We keep losing orders to bigger brands because we have no small air-driven rotary table. Our customers build assembly and packing machines, and they want to swing a gripper or a nest between two positions. It has to turn 190°, and the fitter must be able to pull each end in by at least 80° from outside with hand tools. I need 3.66 N·m at 1.0 MPa and up to 450° a second. What swings can be 0.005 kg·m² at 1 s per 90°, or 0.0002 at 0.2 s, and it should land softly. The table must carry 14 kg (137 N, up or down, also 29 mm off centre) and 147 N sideways at its face. An 8 mm hose goes up through the middle.

Keep it within 155 mm long, 80 wide and 60 high, everything included except the customer's fittings, and under 1.1 kg. Air is filtered, not oiled, 0.1 to 1.0 MPa, at 0 to 60 °C. It must fit the tooling people already own. On the table that's eight M6 threads on a 43 mm circle, a 28 mm spigot and a 4 mm pin 21.5 mm off centre. Underneath it's a 17 mm spigot up to 2.5 mm tall and a 4 mm pin 25 mm off centre, in line with two bolts 76 mm apart (M8 from above or M10 from below). On top of the housing go four M6 threads at 76 × 34. Air comes in by M5, from the end or the sides. Round 4 mm cylinder switches must slide in along either side.

I expect 6,000 a year and want to build it for about 80 dollars. We turn, mill, grind and cut gears ourselves, and we have the usual suppliers round us: foundries, die casters, forges, extruders, press shops, sheet metal, plastics and rubber moulders, sintering, heat treatment and plating.

---

**What the load does to the table**

I start with the stop. Peak speed is about twice the average, so 1 s per 90° means π rad/s and ½ × 0.005 × π² = 0.025 J. The fast case gives the same: ½ × 0.0002 × 15.7² = 0.025 J. Each end stop must take 0.025 J plus whatever the air is still pushing.

The tilt is 137 N × 29 mm = 4.0 N·m. With 3.66 N·m of torque and 147 N sideways at the face, that sets the bearings and the spindle.

**Two pistons and one pinion**

A vane in a round chamber would be compact. But its seal has corners to leak at, and its ends can't be set from outside without an extra arm and stops. A rack and pinion uses round seals, and a bolt in line with the piston sets the end.

One piston on a 16 mm pitch circle would need 3.66 / 0.9 / 0.008 = 508 N, which is a 25.4 mm bore, and all 508 N would push the pinion sideways. Two pistons on opposite sides pull as a couple, and their side forces cancel until one reaches its stop. Each Ø18 bore has 254 mm², so at 1.0 MPa the table gets 2 × 254 N × 8 mm = 4.07 N·m, or 3.66 after 10% for friction.

The pitch circle is squeezed from both sides. A 24 mm circle would let the bores shrink to 14.7 mm, but the stroke grows from 26.5 to 39.8 mm and the pistons by as much again. The length would go from 139 to at least 166 mm, over the 155 allowed. A smaller circle runs into the hose: module 0.8 with 20 teeth has a root of Ø14, which leaves a 2.5 mm rim round a Ø9 hole. Fourteen teeth would leave 0.1 mm.

The tooth load is 254 N on a face of 8 mm, so the root sees 254 / (8 × 0.8 × 0.32) = 124 MPa. Hardened and tempered 42CrMo4 takes about 200 MPa there under reversing load, which leaves some room for the shock of landing. The racks are cut straight into the pistons, in 420 stainless, which hardens and tolerates wet air.

**Carrying the table within 60 mm of height**

A crossed-roller bearing would do everything alone, but it eats the price. I use two catalogue ball bearings: a 6801 at the foot and a thin 6806 under the table, with centres 31 mm apart. The side load puts 147 × 48.5 / 31 = 230 N on the upper one and the tilt adds 128 N, 358 N in all. The lower one sees 83 + 128 = 211 N. At a stop one rack is held while the other pushes, so both tooth forces, 509 N at 1.0 MPa, push the pinion the same way. That adds 172 N above and 337 N below, at worst 530 and 548 N. Their static ratings are about 2.9 and 0.9 kN.

The upper bearing also takes thrust both ways, so both its rings are clamped. The aluminium retainer and the table bear only on the races and stand 0.3 mm clear of what lies below. The foot floats in the lower bearing.

The inner race needs a Ø33 flange beneath it, and I want to hob the teeth. A 40 mm hob cutting to the root needs 17.0 mm of height above the teeth at the flange's edge, and the flange sits only 11.5 mm up. Shaping the teeth would get round that, but more slowly. So the pinion has a Ø26 head that the hob clears, and the flange is on a pressed sleeve.

Six M4 screws at 1.2 N·m clamp the table with about 1.5 kN each. Friction at the sleeve's step then carries 9,000 N × 0.1 × 12.5 mm = 11 N·m, three times the torque, and a 3 mm pin sets the angle. The table is turned from 6061, with a scale milled in its rim.

**Getting air to four chambers from two ports**

Each port must feed the near end of one bore and the far end of the other. Outside pipes are out of the question. Drilled cross holes need plugs and extra set-ups. Instead the body is an aluminium extrusion with two Ø4 passages beside the bores, and the far cap has two channels cast in that cross over behind a plate. The die makes them at no cost per piece.

The extrusion also gives the switch grooves and side reliefs. It then needs sawing, boring, reaming, tapping and hard anodising. The body weighs about 0.36 kg. In iron it would be nearly 1 kg, which leaves too little for the rest.

At 6,000 a year die-cast caps make sense: if a die costs 15,000 dollars, the 18,000 caps of three years carry 0.83 each. The gaskets and the passage seal are moulded NBR, squeezed from 2 to 1.6 mm. The plate is blanked from strip.

At 450°/s the two pistons take in 13.5 cm³ in 0.42 s, or 32 cm³/s. Through a 2.5 mm fitting that is 6.5 m/s, so the passages won't limit the speed.

Each piston has a bought cup seal at either end, lips outward, so the gear room between them carries no pressure. At full swing the seals are still 12.2 mm from the middle, and the window where the pinion enters the bore ends at 9.2. Split acetal rings carry the piston. Two magnets in its back work the customer's switches. There are no cables in the unit; the customer's hose goes up the middle.

**Stops that can be set and still land softly**

Both stop bolts go in the same cap, because the racks move in opposite directions and each one ends its own swing. They are M10 × 1, headed from 23MnB4 and thread-rolled, so a turn is worth 7.2°. A lock nut and a bonded washer hold and seal them. At 35 mm long, a bolt turned in by half the swing still stands 1.1 mm out of its nut.

Bolts must be set with the air off, but sooner or later a fitter will forget, and air at 1.0 MPa drives a loose bolt out with 79 N. Without it, the other piston would land on the plate some 10° further on. So each bolt goes in from inside the cap and has a Ø12 collar at its tip, 1.7 mm thick, that can't pass the thread. Backed right out, the bolt moves 0.54 mm, or 3.8°, past its place. Then the collar meets the cap, with 8 mm of thread still holding.

Shock absorbers would add length and cost. For 0.025 J I use a urethane pad in a cup in the bolt's tip. It stands 0.8 mm proud and fills the cup after about 0.5 mm. Unthrottled air at 1.0 MPa would add 509 N × 0.5 mm = 0.25 J, so the customer's valve needs exhaust throttles. The peak force, which also reaches the teeth and the lower bearing, has to be worked out from the pad's measured curve. If it wears away, the piston lands on the steel rim. The free piston is then still 1.44 - 0.8 = 0.64 mm from the plate, less backlash.

Both pistons push on one bolt, 509 N at 1.0 MPa. With 278 N of air on the cap that makes 787 N, or 197 N per cap screw on average. At 1.8 N·m each M4 holds about 2.2 kN.

**Putting it together**

The lower bearing goes in first, then the pistons with magnets and wear rings but no seals. A jig holds them at mid-stroke by flats on their ends. The spindle slides into mesh down a 9 mm mandrel, its pin toward a dimple in the body. Retainer and table follow.

Each seal then goes in from its own end, so no lip crosses the window, followed by its retainer and push-on ring. The stop bolts are screwed into their cap from inside and get their pads. Then the caps close the ends, and the washers and lock nuts go on last. For new pads the stop cap comes off, with the air off, and the bolts keep their setting in it. New piston seals mean taking off both caps and fitting new push-on rings.

**Against the brief**

- Swing 190°: met, measured to the unloaded pads. Each end comes in by 95°: met.
- Torque 3.66 N·m at 1.0 MPa: to be tested; the sum gives just that, with no margin, if friction takes 10%. If it takes more, the bores must grow.
- 450°/s, soft landing with both inertias, and starting at 0.1 MPa: to be tested.
- 14 kg up, down or 29 mm off centre, and 147 N sideways: met, also held against a stop at 1.0 MPa, with 548 N on the lower bearing against about 0.9 kN. The landing peak is still to be added.
- 8 mm hose: met, Ø9 throughout.
- Size: met, 139.4 mm over the bolts, 70.8 over the side plugs, 54 high.
- Mass: met at 0.99 kg, to be confirmed on the scales.
- Tooling, mounting and M5 air connections: met, with eight M6 on Ø43, recesses of Ø28 and Ø17 × 3, pin slots at 21.5 and 25 mm, bolts 76 apart and M6 at 76 × 34. Switch grooves fit; switching is to be tested.
- Unoiled air at 0 to 60 °C: grease life and cold seals to be tested.
- 80 dollars: not costed; every piece needs a price before release. The extrusion, cast channels, catalogue bearings and hobbed pinion serve it.

Some weak spots remain. The M10 mounting thread leaves 1.05 mm of wall to each bore, whose roundness must be measured with the bolts tight. The web between the table's pin hole and its nearest screw holes is 0.94 mm, which I accept because friction carries the torque and the pin only sets the angle. The flat on each piston end lies under the push-on ring, so about one of its six teeth doesn't bite; unless a pull test clears the rest, the flat must be shortened. A worn pad can't be changed from outside, because the collar keeps its bolt in the cap; I have to ask the buyer whether that will do.

design.py (build123d, millimetres) builds the pieces and their assembly, and ends with product, the parts list, where each made piece names the folder of its shop programs. Its other words: bodies: what moves as one, the first standing still; joins: how the copies of a body hold; joints: a tree, each at 0 in the pose drawn; after: joints that move first; holds_by: the pair that keeps a setting, or hand, or load; flexible: thin and springy; stops: copies that meet at the end of a range; couples: gears, screws, belts and cables; order: each copy with the way it comes from, and how far; show: about six seconds of the product at work; stands: false if it is held, hung or bolted down; mounted: what a wall, door or bench holds; comes_out: pulls right out; yearly: how many are made in a year; spec: the ratings, loads, sizes and flows of such a product; drives: what moves each axis; tools: tool points with their payload. Part 1 of 2:

FILE: design.py
"""Pneumatic rotary table, size 20: two rack pistons swing a hollow pinion and its table between two stop bolts."""
import math

from build123d import *


# Body
BODY_L, BODY_W, BODY_H, BODY_CHAMFER = 93, 65, 37, 1
BAND_W, BAND_DEPTH = 23, 0.4  # shallow band along the top, depth
SWITCH_ZS, SWITCH_Y = (10, 22), 30
SWITCH_D, SWITCH_MOUTH, SWITCH_LIP = 4.2, 3, 1.2  # grooves for round 4 mm cylinder switches
FLUTES, FLUTE_DEPTH, FLUTE_SLOPE = ((13, 19), (25, 33.5)), 2.5, 1.2  # reliefs in the sides, from and to in height
PROFILE_R, LIP_R = 0.8, 0.25
BORE_D, BORE_Y, BORE_Z = 18, 15, 16
BORE_LEAD, BORE_LEAD_ANGLE = 0.7, 30
PORT_Y, PORT_Z = 25.5, 28.5  # end ports
PASSAGE_D = 4  # extruded with the body
MOUNT_X, MOUNT_D, MOUNT_CBORE_D, MOUNT_CBORE_DEPTH = 38, 8.6, 14, 8.5
MOUNT_THREAD, MOUNT_THREAD_DEPTH = 10, 15  # M10 from below
TOP_THREAD_Y, TOP_THREAD_DEPTH, TOP_DRILL_DEPTH = 17, 8, 9.7
BASE_RECESS_D = 17  # H9, for a locating spigot
BASE_SLOT_X = 24  # H9 slot like the table's, for the 4 mm pin that clocks the body on the machine
TIMING_R, TIMING_D = 23.5, 1.5  # a dimple under the retainer, to which the pinion's pin points at mid-stroke
GEAR_ROOM_D, FLANGE_ROOM_D, FLANGE_ROOM_Z = 22, 38.5, 30.5
EDGE, LEAD = 0.3, 0.5  # broken edges and lead-ins

# Threads, ISO metric: pitch and tap drill
PITCH = {4: 0.7, 5: 0.8, 6: 1, 10: 1.5}
TAP_DRILL = {4: 3.3, 5: 4.2, 6: 5}
DRILL_POINT = 140
M4, M5, M6 = 4, 5, 6
M4_CLEAR, M4_HEAD_D, M4_HEAD_H, M4_KEY, M4_SOCKET_DEPTH, M4_CHAMFER = 4.5, 7, 4, 3, 2.2, 0.4  # ISO 4762
BUTTON_D, BUTTON_H, BUTTON_TOP_D, BUTTON_R, BUTTON_KEY, BUTTON_SOCKET_DEPTH = 7.6, 2.2, 3.2, 4.5, 2.5, 1.4  # ISO 7380
PIN_D, PIN_L, PIN_TIGHT, PIN_EASY = 3, 6, 2.98, 3.03  # ISO 2338
PIN_DRILL, PIN_REAM_DEPTH, PIN_DRILL_DEPTH = 2.8, 3.4, 4

# Bearings: bore, outside, width, and the height of the lower face
LOWER_BORE, LOWER_OD, LOWER_W, LOWER_Z = 12, 21, 5, 3  # 6801
UPPER_BORE, UPPER_OD, UPPER_W, UPPER_Z = 30, 42, 7, 33  # 6806
UPPER_TIGHT = 0.01  # k5 journal
CLAMP_GAP = 0.3  # retainer and table bear only on their rings, and stand clear by 0.18 on the narrowest bearing (ISO 492: 6.88)
LOWER_TIGHT, FOOT_PLAY, FOOT_FLOAT = 0.02, 0.01, 0.3  # N7 seat; the g6 foot floats in its ring and lifts out
RACE_SHARE, BALL_SHARE = 0.32, 0.55  # of a bearing's section: each ring, and a ball
LOWER_SHIELD_GAP, UPPER_SHIELD_GAP = 0.05, 0.5  # the gear room carries no pressure and breathes through the upper bearing

# Rack and pinion
MODULE, TEETH, PRESSURE_ANGLE, BACKLASH = 0.8, 20, 20, 0.04
PITCH_R = MODULE * TEETH / 2
ADDENDUM, DEDENDUM = MODULE, 1.25 * MODULE
TOOTH_PITCH = math.pi * MODULE
GEAR_W, GEAR_LEAD = 8, 1  # the face, and under it a chamfer that leads the teeth into the racks
GEAR_NECK_D, GEAR_NECK_R, GEAR_COLLAR_D = 12.5, 0.5, 13.8
HEAD_Z, HEAD_CONE, HEAD_RIM_D, HEAD_SHOULDER_Z = 32.5, 2, 26, 35  # a hob of up to 40 mm runs out under this head
FLANGE_D, FLANGE_T = 33, 1.5  # the upper bearing's flange would stand in the hob's way, and is on a sleeve of its own
SLEEVE_BORE, SLEEVE_TIGHT, SLEEVE_CLEAR_D = 24, 0.02, 26.4
THROUGH_D = 9
SWING = 190  # degrees, from pad to pad
MID_TURN, TABLE_TURN = 270, 195
MM_PER_DEGREE = math.radians(PITCH_R)
STROKE = SWING * MM_PER_DEGREE
RACK_SHIFT = (MID_TURN - TABLE_TURN) * MM_PER_DEGREE

# Rack piston, lengths from its middle
PISTON_D, PISTON_END = 17.6, 31.8  # at full swing the free piston stops 1.4 short of the routing plate
STUB_FLAT_AT, STUB_FLAT_Y = 29, 4.4  # a flat on the back of each stub clocks the teeth for meshing
RACK_GAPS, RACK_END = 15, 20.5  # the pinion runs clear until the piston meets the plate
WEAR_AT, WEAR_GROOVE_W, WEAR_GROOVE_D = 21.5, 3, 15.6
WEAR_OD, WEAR_W, WEAR_SPLIT = 17.85, 2.8, 1.2
SEAL_AT, SEAL_SEAT_D, STUB_AT, STUB_D = 25.5, 12, 28.5, 10
SEAL_W, SEAL_HEEL_D, SEAL_LIP, SEAL_LIP_ROOT, SEAL_SQUEEZE = 2.4, 17.6, 0.7, 1.2, 0.25
KEEPER_D, KEEPER_BORE, KEEPER_T, KEEPER_RIM, KEEPER_CUP_D = 17.4, 10.1, 1.5, 0.8, 15.8
PUSH_OD, PUSH_ROOT_D, PUSH_T, PUSH_RISE, PUSH_BITE, PUSH_TEETH, PUSH_NOTCH_R = 15, 12.6, 0.3, 0.6, 0.1, 6, 1
MAGNET_D, MAGNET_T, MAGNET_EDGE, MAGNET_POCKET_D, MAGNET_FLOOR = 6, 3, 0.2, 6.2, 5.2
MAGNET_X = 4  # a pair, north out and south out, lays 4.5 mT along the switch grooves

# Bearing retainer and table
RING_D, RING_H = 61, 6.5
RING_LIP_D, RING_SEAT_D = 39, 42.04
RING_SCREW_R, RING_SCREW_L, RING_CBORE_D, RING_CBORE_DEPTH = 25.5, 10, 8, 2.5
RING_THREAD_DEPTH, RING_DRILL_DEPTH = 7.5, 9.5
TABLE_D, TABLE_T, TABLE_TOP = 60, 10, 54
RECESS_D, RECESS_DEPTH, WELL_D, WELL_DEPTH = 28, 6, 26.5, 10.5  # H9 recess, for a locating spigot
HUB_Z, HUB_D, HUB_NECK_D, HUB_STEP = 38, 29.98, 38, 1
TABLE_THREADS, TABLE_THREAD_R, TABLE_SINK_D = 8, 21.5, 7.2
TABLE_SCREWS, TABLE_SCREW_R, TABLE_SCREW_L, TABLE_SCREW_ANGLE = 6, 8.75, 12, 30
TABLE_PIN_R = 9.3
SLOT_W, SLOT_DEPTH, SLOT_R, SLOT_RUN, SLOT_ANGLE = 4, 4.5, 20.5, 2, 22.5  # H9, for a 4 mm locating pin
TICK_STEP, TICK_DEPTH = 5, 0.2
TICK_D, TICK_L, LONG_TICK_D, LONG_TICK_L = 1, 4, 1.5, 6
INDEX_MARKS = 4

# Caps: x across the body, y up, z outward from the joint face
CAP_T, CAP_INSET, CAP_CORNER, CAP_EDGE_R = 12, 0.2, 1, 0.8
CAP_STOCK, DRAFT_OUT, DRAFT_IN, DRAFT_SHALLOW = 0.6, 1.5, 5, 10
TOP_SCREW, LOW_SCREW, CAP_PIN = (10.5, 33), (24, 4), (19.5, 33)
NOTCH_W, NOTCH_DEPTH = 8.5, 5
CAP_SCREW_L, CAP_THREAD_DEPTH, CAP_DRILL_DEPTH = 16, 10.5, 12.5
SCREW_CORE_D, BOLT_CORE_D, CORE_PIN_DRAFT = 4, 8.5, 3.5
TOP_POCKET, TOP_POCKET_W, TOP_POCKET_H = (18.5, 32), 5, 6.5  # in the stop cap's end face
LOW_PANEL_W, LOW_PANEL_H, PANEL_DEPTH = 10, 14.5, 1
CORING_WALL, CORING_RIM, CORING_DEPTH, CORING_R, FLOOR_R = 2, 1.9, 8.5, 1.5, 0.6
CRESCENT_Y, CRESCENT_R, CRESCENT_W, CRESCENT_ARC, CRESCENT_DEPTH = 14.5, 7.8, 2.8, 200, 6.5  # coring round the bolts' bosses
PLATE_CORING, PLATE_CORING_W = [(18.5, 10.5), (21, 13)], 6  # behind the routing plate
PORT_THREAD_DEPTH, PORT_DRILL_DEPTH, PORT_SINK_D = 6.2, 7.8, 5.2  # M5 ports to ISO 16030: 4.6 of full thread and the tap's lead
PORT_FACE_D, PORT_FACE_DEPTH = 8.5, 0.2  # seats for the fittings' gaskets
SIDE_PORT_Z, SIDE_FACE_D, SIDE_FACE_DEPTH = 29.5, 9, 0.4

# Gaskets and air routing
GASKET_T, GASKET_FITTED, GASKET_WEB, TIE_W = 2, 1.6, 1.8, 3.2  # squeezed 20%
GASKET_BORE_D, CHANNEL_W, BEAD_R, BLEND_R = 18.8, 3.4, 0.7, 1
CAST_SEAT_PLAY, MILLED_SEAT_PLAY, TIE_SEAT_W = 0.4, 0.1, 4.4  # seats in the stop cap and in the body's blind end
PLATE_T, PLATE_HOLE_D, PLATE_LAP, PLATE_POCKET_LAP = 2, 3.2, 0.3, 0.85  # plate and pocket stand out round the gasket
PLATE_KEY_X, PLATE_KEY_W = 27, 4  # a tab on one side, so that the plate can't go in turned over
CROSS_RISE, CROSS_END = 5.5, 10  # the two cross channels, above and below the bores' axes
CROSS_GROOVE_W = 7.7
LINK_DEPTH, LINK_END = 4.5, 7.5  # channel from a port to its bore

# Stops
BOLT_Y, BOLT_D, BOLT_PITCH, BOLT_L, BOLT_KEY, BOLT_SOCKET_DEPTH, BOLT_CHAMFER = 13.75, 10, 1, 35, 5, 5, 0.6  # M10 x 1, length and socket
NOSE_D, NOSE_L, CUP_D, CUP_DEPTH = 8.7, 3, 7.2, 2.4  # the bolt's plain nose is a cup that confines the pad
COLLAR_D, COLLAR_T = 12, 1.7  # round the nose's tip: wider than the thread, it keeps a loose bolt in the cap
PAD_D, PAD_T = 6.8, 3.2  # urethane, 95 Shore A: gives about 0.35 at 0.5 MPa, and fills the cup at 0.5, before the piston meets its rim
PAD_STEM_D, PAD_STEM_L, PAD_BARB_D, PAD_BARB_L, PAD_TIP_D = 4, 2, 4.8, 1.8, 3.6  # the barb snaps into an undercut
PAD_VENT_D = 1.5  # lets the air out from behind the pad
PAD_SEAT_L, UNDERCUT_D, UNDERCUT_W = 7, 5, 2
NUT_FLATS, NUT_T = 14, 6
WASHER_OD, WASHER_T = 16, 2
WASHER_ID, WASHER_LIP_D, WASHER_LIP_PROUD = 12.6, 8.5, 0.2  # the lip is tight on the thread's root of 8.77 and overfills its ring
PLUG_FLATS, PLUG_HEAD_H, PLUG_L, PLUG_SLOT_W, PLUG_CROSS_L, PLUG_SLOT_DEPTH = 7, 2.8, 4, 0.9, 4, 1.4
PLUG_RING_OD, PLUG_RING_ID, PLUG_RING_T = 7.8, 6, 0.5  # the plug tightens on its gasket's steel ring
PLUG_GASKET_BORE, PLUG_GASKET_T = 4.6, 0.65  # the rubber bonded inside that ring

# Places that follow from the sizes
END_X, SIDE_Y = BODY_L / 2, BODY_W / 2
TABLE_Z = TABLE_TOP - TABLE_T
CLAMP_Z, FOOT_L = UPPER_Z + UPPER_W, LOWER_W + FOOT_FLOAT
RING_Z, PINION_TOP, SLEEVE_Z = BODY_H + CLAMP_GAP, HUB_Z - CLAMP_GAP, UPPER_Z - FLANGE_T
GEAR_Z, GEAR_TOP = BORE_Z - GEAR_W / 2 - GEAR_LEAD, BORE_Z + GEAR_W / 2
BOLT_TIP_X = -(PISTON_END + STROKE / 2 + PAD_T - CUP_DEPTH)
RACK_PITCH_Y = PITCH_R - BORE_Y
SIDES = (1, -1)
BOTTOM = (Align.CENTER, Align.CENTER, Align.MIN)
TOP = (Align.CENTER, Align.CENTER, Align.MAX)


def pair(x, y):
    return [(side * x, y) for side in SIDES]


def circle_of(radius, count, start=0):
    turns = [math.radians(start + 360 * k / count) for k in range(count)]
    return [(radius * math.cos(turn), radius * math.sin(turn)) for turn in turns]


BORES, PORTS, BOLTS = pair(BORE_Y, BORE_Z), pair(PORT_Y, PORT_Z), pair(BOLT_Y, BORE_Z)
CAP_SCREWS, CAP_PINS = pair(*TOP_SCREW) + pair(*LOW_SCREW), pair(*CAP_PIN)
MOUNTS = pair(MOUNT_X, 0)
TOP_THREADS = pair(MOUNT_X, TOP_THREAD_Y) + pair(MOUNT_X, -TOP_THREAD_Y)
RING_SCREWS = circle_of(RING_SCREW_R, 4, 45)
HUB_SCREWS = circle_of(TABLE_SCREW_R, TABLE_SCREWS, TABLE_SCREW_ANGLE)
TOOL_THREADS = circle_of(TABLE_THREAD_R, TABLE_THREADS)
TIMING_MARK = circle_of(TIMING_R, 1, MID_TURN)
PARTING = Plane.XY.offset(-CAP_STOCK)
BLIND_END = Plane((END_X, 0, 0), x_dir=(0, 1, 0), z_dir=(1, 0, 0))
STOP_END = Plane((-END_X, 0, 0), x_dir=(0, -1, 0), z_dir=(-1, 0, 0))
SIDE_PORTS = [Plane((side * (SIDE_Y - SIDE_FACE_DEPTH), SIDE_PORT_Z, CAP_T / 2), x_dir=(0, 0, 1), z_dir=(side, 0, 0)) for side in SIDES]


def toward_bore(side, height):
    """The point at that height on the line from a port through the middle of its bore."""
    return side * (BORE_Y + (PORT_Y - BORE_Y) * (height - BORE_Z) / (PORT_Z - BORE_Z)), height


# Each cross channel runs from a passage to the bore on the other side, with a rib between the two.
CROSS_HIGH, CROSS_LOW = BORE_Z + CROSS_RISE, BORE_Z - CROSS_RISE
CROSS_BEND = toward_bore(1, CROSS_HIGH)[0]
CROSSINGS = [[(PORT_Y, PORT_Z), (CROSS_BEND, CROSS_HIGH), (-CROSS_END, CROSS_HIGH)],
             [(-PORT_Y, PORT_Z), (-CROSS_BEND, CROSS_HIGH), (-CROSS_BEND, CROSS_LOW), (CROSS_END, CROSS_LOW)]]
LINKS = [[(side * PORT_Y, PORT_Z), toward_bore(side, BORE_Z + LINK_END * math.sin(math.atan2(PORT_Z - BORE_Z, PORT_Y - BORE_Y)))] for side in SIDES]
PLATE_HOLES = PORTS + [way[-1] for way in CROSSINGS]


def half_section(points, plane=Plane.XZ):
    """The section of a turned piece, to be revolved."""
    with BuildSketch(plane) as section:
        with BuildLine():
            Polyline(*points, close=True)
        make_face()
    return section.sketch


def drilled(d, depth, drill_d, drill_depth, sink_d):
    """A blind tapped or reamed hole under z = 0: countersink, finished length, the rest of the drilling and its point."""
    point = drill_d / 2 / math.tan(math.radians(DRILL_POINT / 2))
    with BuildPart() as hole:
        revolve(half_section([(0, 0), (sink_d / 2, 0), (d / 2, (d - sink_d) / 2), (d / 2, -depth), (drill_d / 2, -depth),
                              (drill_d / 2, -drill_depth), (0, -drill_depth - point)]), Axis.Z)
    return hole.part


def tapped(d, depth, drill_depth):
    return drilled(d, depth, TAP_DRILL[d], drill_depth, d + 2 * EDGE)


def air_port():
    return drilled(M5, PORT_THREAD_DEPTH, TAP_DRILL[M5], PORT_DRILL_DEPTH, PORT_SINK_D)


def pin_hole(d):
    return drilled(d, PIN_REAM_DEPTH, PIN_DRILL, PIN_DRILL_DEPTH, PIN_D + 2 * EDGE)


def channels(ways, width):
    """Strips of one width with round ends, along each list of points."""
    with BuildSketch() as strips:
        for way in ways:
            for a, b in zip(way, way[1:]):
                SlotCenterPoint(((a[0] + b[0]) / 2, (a[1] + b[1]) / 2), b, width)
    return strips.sketch


def body_profile():
    """The outside of the extrusion: x across the body, y up."""
    with BuildSketch() as profile:
        Rectangle(BODY_W, BODY_H, align=(Align.CENTER, Align.MIN))
        chamfer(profile.vertices(), BODY_CHAMFER)
        with Locations(Location((0, BODY_H), 180)):
            Trapezoid(BAND_W + 2 * BAND_DEPTH, BAND_DEPTH, 45, align=(Align.CENTER, Align.MIN), mode=Mode.SUBTRACT)
        for low, high in FLUTES:
            with Locations(*[Location((side * SIDE_Y, (low + high) / 2), side * 90) for side in SIDES]):
                Trapezoid(high - low, FLUTE_DEPTH, math.degrees(math.atan2(FLUTE_DEPTH, FLUTE_SLOPE)), align=(Align.CENTER, Align.MIN), mode=Mode.SUBTRACT)
        fillet(profile.vertices().filter_by(lambda v: abs(v.X) > BAND_W), PROFILE_R)
        with Locations(*[Location((side * SWITCH_Y, z), 90 - side * 90) for side in SIDES for z in SWITCH_ZS]):
            Circle(SWITCH_D / 2, mode=Mode.SUBTRACT)
            Rectangle(SIDE_Y - SWITCH_LIP - SWITCH_Y, SWITCH_D, align=(Align.MIN, Align.CENTER), mode=Mode.SUBTRACT)
            Rectangle(SWITCH_D, SWITCH_MOUTH, align=(Align.MIN, Align.CENTER), mode=Mode.SUBTRACT)
        fillet(profile.vertices().filter_by(lambda v: abs(v.X) > SWITCH_Y + LIP_R and any(abs(v.Y - z) < SWITCH_D / 2 + LIP_R for z in SWITCH_ZS)), LIP_R)
    return profile.sketch


def make_body():
    top = Plane.XY.offset(BODY_H)
    lead = BORE_LEAD * math.tan(math.radians(BORE_LEAD_ANGLE))
    lower_r, lower_top = (LOWER_OD - LOWER_TIGHT) / 2, LOWER_Z + LOWER_W
    with BuildPart() as body:
        extrude(Plane.YZ * body_profile(), END_X, dir=(1, 0, 0), both=True)
        # Piston bores and air passages
        with BuildSketch(Plane.YZ):
            with Locations(*BORES):
                Circle(BORE_D / 2)
            with Locations(*PORTS):
                Circle(PASSAGE_D / 2)
        extrude(amount=END_X, both=True, mode=Mode.SUBTRACT)
        # Base recess, bearing seats and gear room
        revolve(half_section([
            (0, 0), (BASE_RECESS_D / 2 + EDGE, 0), (BASE_RECESS_D / 2, EDGE), (BASE_RECESS_D / 2, LOWER_Z), (lower_r, LOWER_Z),
            (lower_r, lower_top - LEAD), (GEAR_ROOM_D / 2, lower_top), (GEAR_ROOM_D / 2, FLANGE_ROOM_Z), (FLANGE_ROOM_D / 2, FLANGE_ROOM_Z),
            (FLANGE_ROOM_D / 2, UPPER_Z), (UPPER_OD / 2, UPPER_Z), (UPPER_OD / 2, BODY_H - EDGE), (UPPER_OD / 2 + EDGE, BODY_H), (0, BODY_H)]), Axis.Z, mode=Mode.SUBTRACT)
        # Mounting holes, and the threads on top
        with Locations(top):
            with Locations(*MOUNTS):
                CounterBoreHole(MOUNT_D / 2, MOUNT_CBORE_D / 2, MOUNT_CBORE_DEPTH)
                with Locations((0, 0, -BAND_DEPTH)):
                    Cone(MOUNT_CBORE_D / 2, MOUNT_CBORE_D / 2 + EDGE, EDGE, align=TOP, mode=Mode.SUBTRACT)
            with Locations(*TOP_THREADS):
                add(tapped(M6, TOP_THREAD_DEPTH, TOP_DRILL_DEPTH), mode=Mode.SUBTRACT)
            with Locations(*RING_SCREWS):
                add(tapped(M4, RING_THREAD_DEPTH, RING_DRILL_DEPTH), mode=Mode.SUBTRACT)
            with Locations(*TIMING_MARK):
                Cone(0, TIMING_D / 2, TIMING_D / 2, align=TOP, mode=Mode.SUBTRACT)
        with Locations(*MOUNTS):
            Cylinder(MOUNT_THREAD / 2, MOUNT_THREAD_DEPTH, align=BOTTOM, mode=Mode.SUBTRACT)
            Cone(MOUNT_THREAD / 2 + EDGE, MOUNT_THREAD / 2, EDGE, align=BOTTOM, mode=Mode.SUBTRACT)
        # Locating slot in the base
        with BuildSketch():
            with Locations((BASE_SLOT_X + SLOT_RUN / 2, 0)):
                SlotCenterToCenter(SLOT_RUN, SLOT_W)
        extrude(amount=SLOT_DEPTH, mode=Mode.SUBTRACT)
        # Gasket seat in the blind end, and lead-ins for the piston seals
        extrude(BLIND_END * milled_seat(), GASKET_FITTED, dir=(-1, 0, 0), mode=Mode.SUBTRACT)
        with Locations(BLIND_END.offset(-GASKET_FITTED), STOP_END):
            with Locations(*BORES):
                Cone(BORE_D / 2, BORE_D / 2 + lead, BORE_LEAD, align=TOP, mode=Mode.SUBTRACT)
        # Cap threads and pin holes
        with Locations(BLIND_END, STOP_END):
            with Locations(*CAP_SCREWS):
                add(tapped(M4, CAP_THREAD_DEPTH, CAP_DRILL_DEPTH), mode=Mode.SUBTRACT)
            with Locations(*CAP_PINS):
                add(pin_hole(PIN_TIGHT), mode=Mode.SUBTRACT)
    return body.part


def blended(sketch, radius=BLEND_R):
    """The sketch with its inside corners rounded."""
    with BuildSketch() as smooth:
        add(sketch)
        offset(amount=radius)
        offset(amount=-radius)
    return smooth.sketch


def pocket(sketch, start, floor):
    """The die steel of a cast pocket, drafted and rounded at its floor."""
    with BuildPart() as steel:
        extrude(Plane.XY.offset(start) * sketch, abs(floor - start), dir=(0, 0, floor - start), taper=DRAFT_IN)
        fillet(steel.edges().group_by(Axis.Z)[-1 if floor > start else 0], FLOOR_R)
    return steel.part


def gasket_outline(grow=0.0, tie=TIE_W, filled=False):
    """Two tied rings round the bores, each with an ear round its passage; filled, it is the routing plate's outline."""
    ring_d, ear_d = GASKET_BORE_D + 2 * (GASKET_WEB + grow), CHANNEL_W + 2 * (GASKET_WEB + grow)
    with BuildSketch() as outline:
        add(channels(LINKS, ear_d))
        add(channels([BORES], ring_d if filled else tie + 2 * grow))
        with Locations(*BORES):
            Circle(ring_d / 2)
    return blended(outline.sketch, 2 * BLEND_R - grow) if grow < BLEND_R else outline.sketch


def plate_outline(lap):
    """The routing plate with its key tab, or its pocket."""
    with BuildSketch() as outline:
        add(gasket_outline(lap, filled=True))
        add(channels([[(BORE_Y, BORE_Z), (PLATE_KEY_X, BORE_Z)]], PLATE_KEY_W + 2 * (lap - PLATE_LAP)))
    return blended(outline.sketch)


def milled_seat():
    return gasket_outline(MILLED_SEAT_PLAY, TIE_SEAT_W - 2 * MILLED_SEAT_PLAY)


def crossing_outline(width, radius=BLEND_R):
    """A band along each cross channel, and the tie between the two."""
    with BuildSketch() as outline:
        add(channels(CROSSINGS, width))
        add(channels([[(0, CROSS_LOW), (0, CROSS_HIGH)]], width - CHANNEL_W - GASKET_WEB))
    return blended(outline.sketch, radius)


def cap_blank():
    """The outer form of both caps as cast, with stock on the joint face."""
    outside = Plane.XY.offset(CAP_T)
    with BuildPart() as blank:
        with BuildSketch(PARTING):
            with Locations((0, BODY_H / 2)):
                RectangleRounded(BODY_W, BODY_H - 2 * CAP_INSET, CAP_CORNER + CAP_EDGE_R)
        extrude(amount=CAP_T + CAP_STOCK, taper=DRAFT_OUT)
        fillet(blank.faces().sort_by(Axis.Z)[-1].edges(), CAP_EDGE_R)
        # The switch grooves run on through the cap
        ways = [[(side * SWITCH_Y, z), (side * (SIDE_Y + SWITCH_D), z)] for side in SIDES for z in SWITCH_ZS]
        width = SWITCH_D + 2 * CAP_T * math.tan(math.radians(DRAFT_OUT))
        extrude(outside * channels(ways, width), CAP_T + CAP_STOCK, dir=(0, 0, -1), taper=DRAFT_OUT, mode=Mode.SUBTRACT)
        # Open notches for the screw heads
        ways = [[(x, y), (x, y + math.copysign(NOTCH_W, y - BORE_Z))] for x, y in CAP_SCREWS]
        extrude(outside * channels(ways, NOTCH_W), NOTCH_DEPTH, dir=(0, 0, -1), taper=DRAFT_IN, mode=Mode.SUBTRACT)
    return blank.part


def coring(keep):
    """Pockets that even out a cap's walls, between the upper screws and clear of the gasket's seat."""
    with BuildSketch() as pockets:
        with Locations((0, BODY_H / 2)):
            Rectangle(2 * (TOP_SCREW[0] - CORING_WALL) - M4_CLEAR, BODY_H - 2 * (CAP_INSET + CORING_WALL))
        add(keep, mode=Mode.SUBTRACT)
        add([face for face in pockets.faces() if face.area < (3 * CORING_WALL) ** 2], mode=Mode.SUBTRACT)
        fillet(pockets.vertices(), CORING_R)
    return pockets.sketch


def screw_cores():
    with BuildPart() as pins:
        with BuildSketch(PARTING):
            with Locations(*CAP_SCREWS):
                Circle(SCREW_CORE_D / 2)
        extrude(amount=CAP_STOCK + CAP_T - NOTCH_DEPTH, taper=CORE_PIN_DRAFT)
    return pins.part


def cast_stop_cap():
    """The casting, with its gasket seat, air channels and cored holes."""
    with BuildSketch() as crescents:
        SlotArc(Edge.make_circle(CRESCENT_R, Plane((CRESCENT_Y, BORE_Z, 0)), -CRESCENT_ARC / 2, CRESCENT_ARC / 2), CRESCENT_W)
        mirror(about=Plane.YZ)
    with BuildSketch() as top_pockets:
        with Locations(*pair(*TOP_POCKET)):
            RectangleRounded(TOP_POCKET_W, TOP_POCKET_H, CORING_R)
    with BuildSketch() as rims:
        with Locations(*BORES):
            Circle(GASKET_BORE_D / 2 + GASKET_WEB + CORING_RIM)
    with BuildPart() as cap:
        add(cap_blank())
        # Gasket seat, the channel from each port to its bore, and coring
        add(pocket(gasket_outline(CAST_SEAT_PLAY), -CAP_STOCK, GASKET_FITTED), mode=Mode.SUBTRACT)
        add(pocket(channels(LINKS, CHANNEL_W), GASKET_FITTED, LINK_DEPTH), mode=Mode.SUBTRACT)
        add(pocket(crescents.sketch, GASKET_FITTED, CRESCENT_DEPTH), mode=Mode.SUBTRACT)
        add(pocket(coring(rims.sketch), -CAP_STOCK, CORING_DEPTH), mode=Mode.SUBTRACT)
        with BuildSketch(Plane.XY.offset(GASKET_FITTED)):
            with Locations(*BOLTS):
                Circle(BOLT_CORE_D / 2)
        extrude(amount=CAP_T - GASKET_FITTED, taper=CORE_PIN_DRAFT, mode=Mode.SUBTRACT)
        add(screw_cores(), mode=Mode.SUBTRACT)
        # Two pockets and a sunk panel in the end face
        add(pocket(top_pockets.sketch, CAP_T, CAP_T - NOTCH_DEPTH), mode=Mode.SUBTRACT)
        with BuildSketch(Plane.XY.offset(CAP_T)):
            RectangleRounded(LOW_PANEL_W, 2 * LOW_PANEL_H, CAP_EDGE_R)
        extrude(amount=-PANEL_DEPTH, taper=DRAFT_SHALLOW, mode=Mode.SUBTRACT)
    return cap.part


def cast_blind_cap():
    """The casting, in which the two air passages cross to the opposite bores."""
    groove_floor = PLATE_T + GASKET_FITTED
    with BuildPart() as cap:
        add(cap_blank())
        # Pocket for the plate, groove for the passage seal, the cross channels, and coring
        add(pocket(plate_outline(PLATE_POCKET_LAP), -CAP_STOCK, PLATE_T), mode=Mode.SUBTRACT)
        extrude(Plane.XY.offset(PLATE_T - FLOOR_R) * crossing_outline(CROSS_GROOVE_W, FLOOR_R), FLOOR_R + GASKET_FITTED, taper=DRAFT_IN, mode=Mode.SUBTRACT)
        add(pocket(blended(channels(CROSSINGS, CHANNEL_W)), groove_floor, CORING_DEPTH), mode=Mode.SUBTRACT)
        add(pocket(channels([PLATE_CORING], PLATE_CORING_W), PLATE_T, CORING_DEPTH), mode=Mode.SUBTRACT)
        add(pocket(coring(gasket_outline(PLATE_POCKET_LAP + CORING_WALL, filled=True)), -CAP_STOCK, CRESCENT_DEPTH), mode=Mode.SUBTRACT)
        add(screw_cores(), mode=Mode.SUBTRACT)
    return cap.part


def faced_cap(casting):
    """A cap's casting with its joint face, screw holes and pin holes."""
    with BuildPart() as cap:
        add(casting)
        split(bisect_by=Plane.XY)
        with Locations(*CAP_SCREWS):
            Hole(M4_CLEAR / 2)
        with Locations(*[Location(at, (180, 0, 0)) for at in CAP_PINS]):
            add(pin_hole(PIN_EASY), mode=Mode.SUBTRACT)
    return cap.part


def make_stop_cap():
    with BuildPart() as cap:
        add(faced_cap(cast_stop_cap()))
        with Locations(Plane.XY.offset(CAP_T)):
            with Locations(*BOLTS):
                CounterSinkHole(BOLT_D / 2, BOLT_D / 2 + EDGE, counter_sink_angle=90)
        # M5 x 0.8 air ports in the end face and in both sides
        with Locations(*[(*at, CAP_T - PORT_FACE_DEPTH) for at in PORTS]):
            Cylinder(PORT_FACE_D / 2, PORT_FACE_DEPTH, align=BOTTOM, mode=Mode.SUBTRACT)
            add(air_port(), mode=Mode.SUBTRACT)
        with Locations(*SIDE_PORTS):
            Cylinder(SIDE_FACE_D / 2, SIDE_FACE_DEPTH, align=BOTTOM, mode=Mode.SUBTRACT)
            add(air_port(), mode=Mode.SUBTRACT)
    return cap.part


def make_blind_cap():
    return faced_cap(cast_blind_cap())


def make_cap_gasket():
    with BuildPart() as gasket:
        with BuildSketch():
            add(gasket_outline())
            with Locations(*BORES):
                Circle(GASKET_BORE_D / 2, mode=Mode.SUBTRACT)
            with Locations(*PORTS):
                Circle(CHANNEL_W / 2, mode=Mode.SUBTRACT)
        extrude(amount=GASKET_T)
        fillet(gasket.edges().filter_by(Plane.XY), BEAD_R)
    return gasket.part


def make_passage_seal():
    with BuildPart() as seal:
        with BuildSketch():
            add(crossing_outline(CHANNEL_W + 2 * GASKET_WEB))
            add(blended(channels(CROSSINGS, CHANNEL_W)), mode=Mode.SUBTRACT)
        extrude(amount=GASKET_T)
        fillet(seal.edges().filter_by(Plane.XY), BEAD_R)
    return seal.part


def make_routing_plate():
    with BuildPart() as plate:
        with BuildSketch():
            add(plate_outline(PLATE_LAP))
            with Locations(*PLATE_HOLES):
                Circle(PLATE_HOLE_D / 2, mode=Mode.SUBTRACT)
        extrude(amount=PLATE_T)
    return plate.part


def make_rack_piston():
    """Along x, with its teeth toward -y."""
    r = PISTON_D / 2
    end = [(WEAR_AT, r), (WEAR_AT, WEAR_GROOVE_D / 2), (WEAR_AT + WEAR_GROOVE_W, WEAR_GROOVE_D / 2), (WEAR_AT + WEAR_GROOVE_W, r),
           (SEAL_AT - EDGE, r), (SEAL_AT, r - EDGE), (SEAL_AT, SEAL_SEAT_D / 2), (STUB_AT - LEAD, SEAL_SEAT_D / 2), (STUB_AT, SEAL_SEAT_D / 2 - EDGE),
           (STUB_AT, STUB_D / 2), (PISTON_END - EDGE, STUB_D / 2), (PISTON_END, STUB_D / 2 - EDGE), (PISTON_END, 0)]
    slope = math.tan(math.radians(PRESSURE_ANGLE))
    with BuildPart() as piston:
        revolve(half_section([(-x, y) for x, y in reversed(end)] + end, Plane.XY), Axis.X)
        # The flat that forms the tips, and the gaps between the teeth
        with BuildSketch():
            with Locations((0, RACK_PITCH_Y - ADDENDUM)):
                Rectangle(2 * RACK_END, r, align=(Align.CENTER, Align.MAX))
                with GridLocations(TOOTH_PITCH, 0, RACK_GAPS, 1):
                    Trapezoid(TOOTH_PITCH / 2 + BACKLASH + 2 * ADDENDUM * slope, ADDENDUM + DEDENDUM, 90 - PRESSURE_ANGLE, align=(Align.CENTER, Align.MIN))
        extrude(amount=r, both=True, mode=Mode.SUBTRACT)
        # Clocking flats on the stubs, and magnet pockets
        with Locations(*pair((STUB_FLAT_AT + PISTON_END) / 2, STUB_FLAT_Y)):
            Box(PISTON_END - STUB_FLAT_AT, r, STUB_D, align=(Align.CENTER, Align.MIN, Align.CENTER), mode=Mode.SUBTRACT)
        with BuildSketch(Plane.ZX.offset(MAGNET_FLOOR)):
            with GridLocations(0, 2 * MAGNET_X, 1, 2):
                Circle(MAGNET_POCKET_D / 2)
        extrude(amount=r, mode=Mode.SUBTRACT)
    return piston.part


def make_wear_ring():
    with BuildPart() as ring:
        with BuildSketch():
            Circle(WEAR_OD / 2)
            Circle(WEAR_GROOVE_D / 2, mode=Mode.SUBTRACT)
            Rectangle(WEAR_SPLIT, WEAR_OD, align=(Align.CENTER, Align.MIN), mode=Mode.SUBTRACT)
        extrude(amount=WEAR_W)
    return ring.part


def make_seal_retainer():
    with BuildPart() as keeper:
        Cylinder(KEEPER_D / 2, KEEPER_T + KEEPER_RIM, align=BOTTOM)
        with Locations((0, 0, KEEPER_T + KEEPER_RIM)):
            CounterBoreHole(KEEPER_BORE / 2, KEEPER_CUP_D / 2, KEEPER_RIM)
        chamfer(keeper.faces().sort_by(Axis.Z)[0].outer_wire().edges(), EDGE)
    return keeper.part


def tooth_flank():
    """Points on one involute flank, from the base circle to the tip, of a tooth that points along +x."""
    base = PITCH_R * math.cos(math.radians(PRESSURE_ANGLE))
    involute = lambda radius: math.sqrt(max(radius ** 2 / base ** 2 - 1, 0)) - math.acos(min(base / radius, 1))
    half = (TOOTH_PITCH / 2 - BACKLASH) / (2 * PITCH_R) + involute(PITCH_R)
    radii = [base + (PITCH_R + ADDENDUM - base) * k / 5 for k in range(6)]
    return [Vector(radius, 0).rotate(Axis.Z, math.degrees(half - involute(radius))) for radius in radii]


def make_pinion():
    """Its foot stands on z = 0."""
    gear_z, gear_top, head_z, shoulder_z, top = (z - LOWER_Z for z in (GEAR_Z, GEAR_TOP, HEAD_Z, HEAD_SHOULDER_Z, PINION_TOP))
    bore, foot, head, rim = THROUGH_D / 2, (LOWER_BORE - FOOT_PLAY) / 2, (SLEEVE_BORE + SLEEVE_TIGHT) / 2, HEAD_RIM_D / 2
    collar, tip, flank = GEAR_COLLAR_D / 2, PITCH_R + ADDENDUM, tooth_flank()
    with BuildSketch() as tooth:
        with BuildLine():
            Line((0, 0), flank[0])
            Spline(*flank)
            ThreePointArc(flank[-1], (tip, 0), (flank[-1].X, -flank[-1].Y))
            Spline(*[(p.X, -p.Y) for p in flank])
            Line((flank[0].X, -flank[0].Y), (0, 0))
        make_face()
    with BuildPart() as pinion:
        with BuildSketch(Plane.XY.offset(gear_z)):
            Circle(PITCH_R - DEDENDUM)
            with PolarLocations(0, TEETH):
                add(tooth.sketch)
            Circle(bore, mode=Mode.SUBTRACT)
        extrude(amount=gear_top - gear_z)
        # Lead-in of the teeth
        revolve(half_section([(collar, gear_z), (2 * tip - collar, gear_z), (2 * tip - collar, gear_z + 2 * GEAR_LEAD)]), Axis.Z, mode=Mode.SUBTRACT)
        # Foot, neck and head
        revolve(half_section([
            (bore + EDGE, 0), (foot - LEAD, 0), (foot, LEAD), (foot, FOOT_L), (collar, FOOT_L),
            (collar, gear_top), (GEAR_NECK_D / 2, gear_top), (GEAR_NECK_D / 2, head_z), (rim - HEAD_CONE, head_z), (rim, head_z + HEAD_CONE),
            (rim, shoulder_z), (head, shoulder_z), (head, top - EDGE), (head - EDGE, top),
            (bore + EDGE, top), (bore, top - EDGE), (bore, EDGE)]), Axis.Z)
        fillet(pinion.edges().filter_by(GeomType.CIRCLE).filter_by(lambda edge: math.isclose(edge.radius, GEAR_NECK_D / 2)), GEAR_NECK_R)
        with Locations((0, 0, top)):
            with Locations(*HUB_SCREWS):
                CounterSinkHole(M4 / 2, M4 / 2 + EDGE, top - head_z, 90)
            with Locations((TABLE_PIN_R, 0)):
                add(pin_hole(PIN_TIGHT), mode=Mode.SUBTRACT)
    return pinion.part


def make_bearing_sleeve():
    """Its flange stands on z = 0; it hangs on the shoulder of the pinion's head."""
    shoulder, top = HEAD_SHOULDER_Z - SLEEVE_Z, PINION_TOP - SLEEVE_Z
    bore, clear, journal = SLEEVE_BORE / 2, SLEEVE_CLEAR_D / 2, (UPPER_BORE + UPPER_TIGHT) / 2
    with BuildPart() as sleeve:
        revolve(half_section([
            (clear + EDGE, 0), (FLANGE_D / 2, 0), (FLANGE_D / 2, FLANGE_T), (journal, FLANGE_T), (journal, top - LEAD), (journal - LEAD, top),
            (bore, top), (bore, shoulder + EDGE), (bore + EDGE, shoulder), (clear, shoulder), (clear, EDGE)]), Axis.Z)
    return sleeve.part


def make_bearing_retainer():
    r, seat_h, top = RING_D / 2, CLAMP_Z - RING_Z, RING_H - CLAMP_GAP
    with BuildPart() as ring:
        revolve(half_section([
            (RING_SEAT_D / 2 + LEAD, 0), (r - EDGE, 0), (r, EDGE), (r, top - EDGE), (r - EDGE, top), (RING_LIP_D / 2 + LEAD, top),
            (RING_LIP_D / 2, top - LEAD), (RING_LIP_D / 2, seat_h), (RING_SEAT_D / 2, seat_h), (RING_SEAT_D / 2, LEAD)]), Axis.Z)
        with Locations((0, 0, top)):
            with Locations(*RING_SCREWS):
                CounterBoreHole(M4_CLEAR / 2, RING_CBORE_D / 2, RING_CBORE_DEPTH)
            # Index lines for the table's scale
            with PolarLocations(r + LONG_TICK_D / 2 - TICK_DEPTH, INDEX_MARKS):
                Cylinder(LONG_TICK_D / 2, LONG_TICK_L, align=TOP, mode=Mode.SUBTRACT)
    return ring.part


def make_table():
    """The face of its hub stands on z = 0."""
    shoulder, under, top = CLAMP_Z - HUB_Z, TABLE_Z - HUB_Z, TABLE_TOP - HUB_Z
    r, bore = TABLE_D / 2, THROUGH_D / 2
    with BuildPart() as table:
        revolve(half_section([
            (bore + EDGE, 0), (HUB_D / 2 - LEAD, 0), (HUB_D / 2, LEAD), (HUB_D / 2, shoulder), (FLANGE_D / 2, shoulder), (FLANGE_D / 2, shoulder + HUB_STEP),
            (HUB_NECK_D / 2 - EDGE, shoulder + HUB_STEP), (HUB_NECK_D / 2, shoulder + HUB_STEP + EDGE), (HUB_NECK_D / 2, under), (r - EDGE, under), (r, under + EDGE),
            (r, top - LEAD), (r - LEAD, top), (RECESS_D / 2 + LEAD, top), (RECESS_D / 2, top - LEAD), (RECESS_D / 2, top - RECESS_DEPTH),
            (WELL_D / 2, top - RECESS_DEPTH), (WELL_D / 2, top - WELL_DEPTH), (bore, top - WELL_DEPTH), (bore, EDGE)]), Axis.Z)
        with Locations((0, 0, top)):
            with Locations(*TOOL_THREADS):
                CounterSinkHole(M6 / 2, TABLE_SINK_D / 2, TABLE_T, 90)
        with Locations(*HUB_SCREWS):
            Hole(M4_CLEAR / 2)
        with Locations(Location((TABLE_PIN_R, 0), (180, 0, 0))):
            add(pin_hole(PIN_EASY), mode=Mode.SUBTRACT)
        with BuildSketch(Plane.XY.offset(top)):
            with PolarLocations(SLOT_R + SLOT_RUN / 2, 1, SLOT_ANGLE):
                SlotCenterToCenter(SLOT_RUN, SLOT_W)
        extrude(amount=-SLOT_DEPTH, mode=Mode.SUBTRACT)
        # Angle scale, with a long tick at each thread
        with Locations((0, 0, under)):
            with Locations(*[at for k, at in enumerate(circle_of(r + TICK_D / 2 - TICK_DEPTH, 360 // TICK_STEP)) if k * TICK_STEP % (360 // TABLE_THREADS)]):
                Cylinder(TICK_D / 2, TICK_L, align=BOTTOM, mode=Mode.SUBTRACT)
            with PolarLocations(r + LONG_TICK_D / 2 - TICK_DEPTH, TABLE_THREADS):
                Cylinder(LONG_TICK_D / 2, LONG_TICK_L, align=BOTTOM, mode=Mode.SUBTRACT)
    return table.part


def make_stop_bolt():
    """Its tip stands on z = 0."""
    r, nose, collar, seat = BOLT_D / 2, NOSE_D / 2, COLLAR_D / 2, PAD_STEM_D / 2
    with BuildPart() as bolt:
        revolve(half_section([
            (0, PAD_SEAT_L), (seat, PAD_SEAT_L), (seat, CUP_DEPTH + EDGE), (seat + EDGE, CUP_DEPTH), (CUP_D / 2, CUP_DEPTH), (CUP_D / 2, 0),
            (collar - EDGE, 0), (collar, EDGE), (collar, COLLAR_T), (nose, COLLAR_T), (nose, NOSE_L), (r, NOSE_L + r - nose), (r, BOLT_L - BOLT_CHAMFER), (r - BOLT_CHAMFER, BOLT_L), (0, BOLT_L)]), Axis.Z)
        with Locations((0, 0, CUP_DEPTH + PAD_STEM_L)):
            Cylinder(UNDERCUT_D / 2, UNDERCUT_W, align=BOTTOM, mode=Mode.SUBTRACT)
        with BuildSketch(Plane.XY.offset(BOLT_L)):
            RegularPolygon(BOLT_KEY / 2, 6, major_radius=False)
        extrude(amount=-BOLT_SOCKET_DEPTH, mode=Mode.SUBTRACT)
    return bolt.part


def make_cushion_pad():
    """The back of its head lies on z = 0."""
    vent, stem, barb, tip_z = PAD_VENT_D / 2, PAD_STEM_D / 2, PAD_BARB_D / 2, PAD_STEM_L + PAD_BARB_L
    with BuildPart() as pad:
        revolve(half_section([
            (vent, -PAD_T), (PAD_D / 2, -PAD_T), (PAD_D / 2, 0), (stem, 0), (stem, PAD_STEM_L), (barb, PAD_STEM_L), (barb, PAD_STEM_L + LEAD),
            (PAD_TIP_D / 2, tip_z), (vent, tip_z)]), Axis.Z)
        fillet(pad.faces().sort_by(Axis.Z)[0].outer_wire().edges(), LEAD)
    return pad.part


# Bought parts

def make_bearing_ring(bore, outside, width, gap, inner=False):
    """The inner ring with its raceway, or the outer ring with its shields and its row of balls as one band."""
    section = (outside - bore) / 2
    parting, r = bore / 2 + RACE_SHARE * section, outside / 2
    shield, land = parting + gap, r - RACE_SHARE * section
    if inner:
        points = [(bore / 2 + EDGE, 0), (parting, 0), (parting, width), (bore / 2 + EDGE, width), (bore / 2, width - EDGE), (bore / 2, EDGE)]
    else:
        points = [(shield, EDGE), (land, EDGE), (land, 0), (r - EDGE, 0), (r, EDGE), (r, width - EDGE), (r - EDGE, width), (land, width), (land, width - EDGE), (shield, width - EDGE)]
    with BuildPart() as ring:
        revolve(half_section(points), Axis.Z)
        with Locations((0, 0, width / 2)):
            Torus((bore + outside) / 4, BALL_SHARE * section / 2 - (0 if inner else gap), mode=Mode.SUBTRACT if inner else Mode.ADD)
    return ring.part


def make_piston_seal():
    """A cup seal at its free size, heel on z = 0."""
    inner, outer, heel = SEAL_SEAT_D / 2, BORE_D / 2, SEAL_W / 2
    with BuildPart() as seal:
        revolve(half_section([
            (inner, 0), (SEAL_HEEL_D / 2, 0), (outer, heel), (outer + SEAL_SQUEEZE, SEAL_W - EDGE), (outer, SEAL_W), (outer + SEAL_SQUEEZE - SEAL_LIP, SEAL_W),
            (outer - SEAL_LIP_ROOT, heel), (inner + SEAL_LIP_ROOT, heel), (inner - SEAL_SQUEEZE + SEAL_LIP, SEAL_W), (inner, SEAL_W), (inner - SEAL_SQUEEZE, SEAL_W - EDGE), (inner, heel)]), Axis.Z)
    return seal.part


def make_push_on_ring():
    tip, root = STUB_D / 2 - PUSH_BITE, PUSH_ROOT_D / 2
    with BuildPart() as ring:
        revolve(half_section([(PUSH_OD / 2, 0), (PUSH_OD / 2, PUSH_T), (root, PUSH_T), (tip, PUSH_RISE + PUSH_T), (tip, PUSH_RISE), (root, 0)]), Axis.Z)
        with PolarLocations(tip, PUSH_TEETH):
            Hole(PUSH_NOTCH_R)
    return ring.part


def make_magnet():
    with BuildPart() as magnet:
        Cylinder(MAGNET_D / 2, MAGNET_T, align=BOTTOM)
        chamfer(magnet.edges().filter_by(GeomType.CIRCLE), MAGNET_EDGE)
    return magnet.part


def make_pin():
    with BuildPart() as pin:
        Cylinder(PIN_D / 2, PIN_L, align=BOTTOM)
        chamfer(pin.edges().filter_by(GeomType.CIRCLE), EDGE)
    return pin.part


def make_cap_screw(length):
    with BuildPart() as screw:
        Cylinder(M4_HEAD_D / 2, M4_HEAD_H, align=BOTTOM)
        Cylinder(M4 / 2, length, align=TOP)
        chamfer(screw.faces().sort_by(Axis.Z)[0].edges() + screw.faces().sort_by(Axis.Z)[-1].edges(), M4_CHAMFER)
        with BuildSketch(Plane.XY.offset(M4_HEAD_H)):
            RegularPolygon(M4_KEY / 2, 6, major_radius=False)
        extrude(amount=-M4_SOCKET_DEPTH, mode=Mode.SUBTRACT)
    return screw.part


def make_button_screw(length):
    crown, rim = (BUTTON_TOP_D / 2, BUTTON_H), (BUTTON_D / 2, EDGE)
    with BuildPart() as screw:
        with BuildSketch(Plane.XZ):
            with BuildLine():
                Polyline(crown, (0, BUTTON_H), (0, -length), (M4 / 2 - M4_CHAMFER, -length), (M4 / 2, M4_CHAMFER - length), (M4 / 2, 0), (BUTTON_D / 2, 0), rim)
                RadiusArc(crown, rim, BUTTON_R)
            make_face()
        revolve(axis=Axis.Z)
        with BuildSketch(Plane.XY.offset(BUTTON_H)):
            RegularPolygon(BUTTON_KEY / 2, 6, major_radius=False)
        extrude(amount=-BUTTON_SOCKET_DEPTH, mode=Mode.SUBTRACT)
    return screw.part


def hexagon(flats, height):
    """A hexagon with its corners turned off at 30 degrees."""
    corner = flats / math.sqrt(3)
    drop = (corner - flats / 2) * math.tan(math.radians(30))
    with BuildPart() as blank:
        with BuildSketch():
            RegularPolygon(flats / 2, 6, major_radius=False)
        extrude(amount=height)
        revolve(half_section([(0, 0), (flats / 2 - 0.1, 0), (corner + 0.1, drop + 0.1), (corner + 0.1, height - drop - 0.1), (flats / 2 - 0.1, height), (0, height)]), Axis.Z, mode=Mode.INTERSECT)
    return blank.part


def make_lock_nut():
    with BuildPart() as nut:
        add(hexagon(NUT_FLATS, NUT_T))
        Hole(BOLT_D / 2)
    return nut.part


def make_washer(outside, inside, thickness):
    with BuildPart() as washer:
        Cylinder(outside / 2, thickness, align=BOTTOM)
        Hole(inside / 2)
    return washer.part


def make_washer_lip():
    """The rubber ring bonded into a sealing washer, at its free size."""
    inner, outer, crest = WASHER_LIP_D / 2, WASHER_ID / 2, (BOLT_D + WASHER_ID) / 4
    with BuildPart() as lip:
        revolve(half_section([(outer, 0), (outer, WASHER_T), (crest, WASHER_T + WASHER_LIP_PROUD), (inner, WASHER_T - EDGE), (inner, EDGE), (crest, -WASHER_LIP_PROUD)]), Axis.Z)
    return lip.part


def make_port_plug():
    with BuildPart() as plug:
        add(hexagon(PLUG_FLATS, PLUG_HEAD_H))
        Cylinder(M5 / 2, PLUG_L, align=TOP)
        chamfer(plug.faces().sort_by(Axis.Z)[0].edges(), LEAD)
        with BuildSketch(Plane.XY.offset(PLUG_HEAD_H)):
            Rectangle(PLUG_CROSS_L, PLUG_SLOT_W, rotation=45)
            Rectangle(PLUG_SLOT_W, PLUG_CROSS_L, rotation=45)
        extrude(amount=-PLUG_SLOT_DEPTH, mode=Mode.SUBTRACT)
    return plug.part

if __name__ == "__main__":
    piston, wear_ring, piston_seal, keeper, push_ring = make_rack_piston(), make_wear_ring(), make_piston_seal(), make_seal_retainer(), make_push_on_ring()
    gasket, bolt, pad, nut, plug, pin, magnet = make_cap_gasket(), make_stop_bolt(), make_cushion_pad(), make_lock_nut(), make_port_plug(), make_pin(), make_magnet()
    washer, washer_lip = make_washer(WASHER_OD, WASHER_ID, WASHER_T), make_washer_lip()
    plug_ring, plug_gasket = make_washer(PLUG_RING_OD, PLUG_RING_ID, PLUG_RING_T), make_washer(PLUG_RING_ID, PLUG_GASKET_BORE, PLUG_GASKET_T)
    cap_screw, table_screw, ring_screw = make_cap_screw(CAP_SCREW_L), make_cap_screw(TABLE_SCREW_L), make_button_screw(RING_SCREW_L)

    turned = Location((0, 0, 0), TABLE_TURN)
    racks = [Location((RACK_SHIFT, BORE_Y, BORE_Z)), Location((-RACK_SHIFT, -BORE_Y, BORE_Z), 180)]
    rack_ends = [rack * Location((0, 0, 0), (0, side * 90, 0)) for rack in racks for side in SIDES]
    blind_end, stop_end = BLIND_END.location, STOP_END.location
    stops = [stop_end * Location(at) for at in reversed(BOLTS)]
    side_ports = [stop_end * port.location for port in SIDE_PORTS]
    squeeze = (GASKET_T - GASKET_FITTED) / 2

    assembly = Compound(children=[
        Location((0, 0, 0)) * make_body(),  # Body-1
        stop_end * make_stop_cap(),  # Stop cap-1
        blind_end * make_blind_cap(),  # Blind cap-1
        stop_end * Location((0, 0, -squeeze)) * gasket,  # Cap gasket-1
        blind_end * Location((0, 0, -GASKET_FITTED - squeeze)) * gasket,  # Cap gasket-2
        blind_end * make_routing_plate(),  # Routing plate-1
        blind_end * Location((0, 0, PLATE_T - squeeze)) * make_passage_seal(),  # Passage seal-1
        *[end * Location((*at, -PIN_L / 2)) * pin for end in (stop_end, blind_end) for at in CAP_PINS],  # Cap pin
        *[end * Location((*at, CAP_T - NOTCH_DEPTH)) * cap_screw for end in (stop_end, blind_end) for at in CAP_SCREWS],  # Cap screw
        *[port * plug_ring for port in side_ports],  # Plug gasket ring
        *[port * Location((0, 0, (PLUG_RING_T - PLUG_GASKET_T) / 2)) * plug_gasket for port in side_ports],  # Plug gasket
        *[port * Location((0, 0, PLUG_RING_T)) * plug for port in side_ports],  # Port plug
        *[stop * Location((0, 0, -END_X - BOLT_TIP_X)) * bolt for stop in stops],  # Stop bolt
        *[stop * Location((0, 0, -END_X - BOLT_TIP_X + CUP_DEPTH)) * pad for stop in stops],  # Cushion pad
        *[stop * Location((0, 0, CAP_T)) * washer for stop in stops],  # Sealing washer
        *[stop * Location((0, 0, CAP_T)) * washer_lip for stop in stops],  # Sealing washer lip
        *[stop * Location((0, 0, CAP_T + WASHER_T)) * nut for stop in stops],  # Lock nut
        *[rack * piston for rack in racks],  # Rack piston
        *[rack * Location((side * MAGNET_X, MAGNET_FLOOR, 0), (-90, 0, 0)) * magnet for rack in racks for side in SIDES],  # Magnet
        *[end * Location((0, 0, WEAR_AT + (WEAR_GROOVE_W - WEAR_W) / 2), 180) * wear_ring for end in rack_ends],  # Wear ring
        *[end * Location((0, 0, SEAL_AT)) * piston_seal for end in rack_ends],  # Piston seal
        *[end * Location((0, 0, STUB_AT)) * keeper for end in rack_ends],  # Seal retainer
        *[end * Location((0, 0, STUB_AT + KEEPER_T)) * push_ring for end in rack_ends],  # Push-on ring
        Location((0, 0, LOWER_Z)) * make_bearing_ring(LOWER_BORE, LOWER_OD, LOWER_W, LOWER_SHIELD_GAP),  # Lower bearing outer ring-1
        Location((0, 0, LOWER_Z)) * make_bearing_ring(LOWER_BORE, LOWER_OD, LOWER_W, LOWER_SHIELD_GAP, inner=True),  # Lower bearing inner ring-1
        Location((0, 0, UPPER_Z)) * make_bearing_ring(UPPER_BORE, UPPER_OD, UPPER_W, UPPER_SHIELD_GAP),  # Upper bearing outer ring-1
        Location((0, 0, UPPER_Z)) * make_bearing_ring(UPPER_BORE, UPPER_OD, UPPER_W, UPPER_SHIELD_GAP, inner=True),  # Upper bearing inner ring-1
        turned * Location((0, 0, LOWER_Z)) * make_pinion(),  # Pinion-1
        turned * Location((0, 0, SLEEVE_Z)) * make_bearing_sleeve(),  # Bearing sleeve-1
        turned * Location((TABLE_PIN_R, 0, PINION_TOP - PIN_L / 2)) * pin,  # Table pin-1
        Location((0, 0, RING_Z)) * make_bearing_retainer(),  # Bearing retainer-1
        *[Location((*at, BODY_H + RING_H - RING_CBORE_DEPTH)) * ring_screw for at in RING_SCREWS],  # Retainer screw
        turned * Location((0, 0, HUB_Z)) * make_table(),  # Table-1
        *[turned * Location((*at, TABLE_TOP - WELL_DEPTH)) * table_screw for at in HUB_SCREWS],  # Table screw
    ])


def copies(name, *numbers):
    return [f"{name}-{number}" for number in numbers]


def rack_copies(n):
    return [f"Rack piston-{n}"] + [copy for name in ("Magnet", "Wear ring", *SEAL_FITTINGS) for copy in copies(name, 2 * n - 1, 2 * n)]


def from_both_ends(name, n, travel):
    side = SIDES[n - 1]
    return [{"put": [f"{name}-{2 * n - 1}"], "from": [side, 0, 0], "travel": travel}, {"put": [f"{name}-{2 * n}"], "from": [-side, 0, 0], "travel": travel}]


def rack_steps(n):
    """A piston gets its magnets and wear rings, and goes into its bore without seals."""
    return [{"put": [f"Rack piston-{n}"]}, {"put": copies("Magnet", 2 * n - 1, 2 * n), "from": [0, SIDES[n - 1], 0], "travel": 10}, *from_both_ends("Wear ring", n, 15)]


def thread(male, d, pitch, start, end):
    return {"male": male, "d": d, "pitch": pitch, "from": list(start), "to": list(end)}


SEAL_FITTINGS = ("Piston seal", "Seal retainer", "Push-on ring")
CLOCKWISE_END, COUNTER_END = MID_TURN - SWING // 2 - TABLE_TURN, MID_TURN + SWING // 2 - TABLE_TURN
STROKE_START, STROKE_END = CLOCKWISE_END * MM_PER_DEGREE, COUNTER_END * MM_PER_DEGREE
SETTING = math.floor(360 * STROKE / 2 / BOLT_PITCH)
NUT_RUN = 360 * math.ceil((BOLT_L - BOLT_TIP_X - END_X - CAP_T - WASHER_T) / BOLT_PITCH)
ENDS = ((1, "A"), (2, "B"))
UP, LEFT, RIGHT = [0, 0, 1], [-1, 0, 0], [1, 0, 0]
SILVER, BRONZE = "anodised aluminium", "#6f6a58 paint"

product = {
    "name": "Pneumatic rotary table, twin rack, size 20",
    "yearly": 6000,
    "pieces": {
        "Body": {"folder": "body", "material": "aluminium 6063-T6", "finish": SILVER},
        "Stop cap": {"folder": "stop_cap", "material": "aluminium A380", "finish": BRONZE,
                     "threads": [thread(False, BOLT_D, BOLT_PITCH, (*at, CAP_T), (*at, GASKET_FITTED)) for at in BOLTS]},
        "Blind cap": {"folder": "blind_cap", "material": "aluminium A380", "finish": BRONZE},
        "Routing plate": {"folder": "routing_plate", "material": "aluminium 5052-H32", "finish": "aluminium"},
        "Cap gasket": {"folder": "cap_gasket", "material": "rubber NBR", "finish": "black rubber"},
        "Passage seal": {"folder": "passage_seal", "material": "rubber NBR", "finish": "black rubber"},
        "Rack piston": {"folder": "rack_piston", "material": "stainless steel 420", "finish": "stainless steel"},
        "Wear ring": {"folder": "wear_ring", "material": "acetal (POM)", "finish": "white plastic", "flexible": True},
        "Seal retainer": {"folder": "seal_retainer", "material": "aluminium 6061-T6", "finish": "aluminium"},
        "Pinion": {"folder": "pinion", "material": "alloy steel 42CrMo4", "finish": "blackened steel"},
        "Bearing sleeve": {"folder": "bearing_sleeve", "material": "alloy steel 42CrMo4", "finish": "blackened steel"},
        "Bearing retainer": {"folder": "bearing_retainer", "material": "aluminium 6061-T6", "finish": SILVER},
        "Table": {"folder": "table", "material": "aluminium 6061-T6", "finish": SILVER},
        "Stop bolt": {"folder": "stop_bolt", "material": "bolt steel 23MnB4", "finish": "zinc steel",
                      "threads": [thread(True, BOLT_D, BOLT_PITCH, (0, 0, NOSE_L), (0, 0, BOLT_L))]},
        "Cushion pad": {"folder": "cushion_pad", "material": "TPU", "finish": "black rubber"},  # 95 Shore A
        "Lower bearing outer ring": {"bought": "ball bearing 6801-2Z, 12 x 21 x 5", "material": "bearing steel 100Cr6", "finish": "steel", "grams": 4},
        "Lower bearing inner ring": {"bought": "ball bearing 6801-2Z, 12 x 21 x 5", "material": "bearing steel 100Cr6", "finish": "steel", "grams": 2},
        "Upper bearing outer ring": {"bought": "ball bearing 6806-2Z, 30 x 42 x 7", "material": "bearing steel 100Cr6", "finish": "steel", "grams": 17},
        "Upper bearing inner ring": {"bought": "ball bearing 6806-2Z, 30 x 42 x 7", "material": "bearing steel 100Cr6", "finish": "steel", "grams": 9},
        "Piston seal": {"bought": "pneumatic piston cup seal 18 x 12 x 2.4, NBR", "material": "rubber NBR", "finish": "black rubber"},
        "Push-on ring": {"bought": "push-on retaining ring for a 10 mm shaft", "material": "spring steel", "finish": "blackened steel", "flexible": True},
        "Magnet": {"bought": "MAGNET 6x3"},
        "Cap pin": {"bought": "ISO2338 3x6"},
        "Table pin": {"bought": "ISO2338 3x6"},
        "Cap screw": {"bought": "ISO4762 M4x16", "finish": "stainless steel"},
        "Table screw": {"bought": "ISO4762 M4x12", "finish": "stainless steel"},
        "Retainer screw": {"bought": "ISO7380 M4x10"},
        "Lock nut": {"bought": "thin hexagon nut M10x1, 14 across flats, 6 thick", "material": "mild steel S235", "finish": "zinc steel",
                     "threads": [thread(False, BOLT_D, BOLT_PITCH, (0, 0, 0), (0, 0, NUT_T))]},
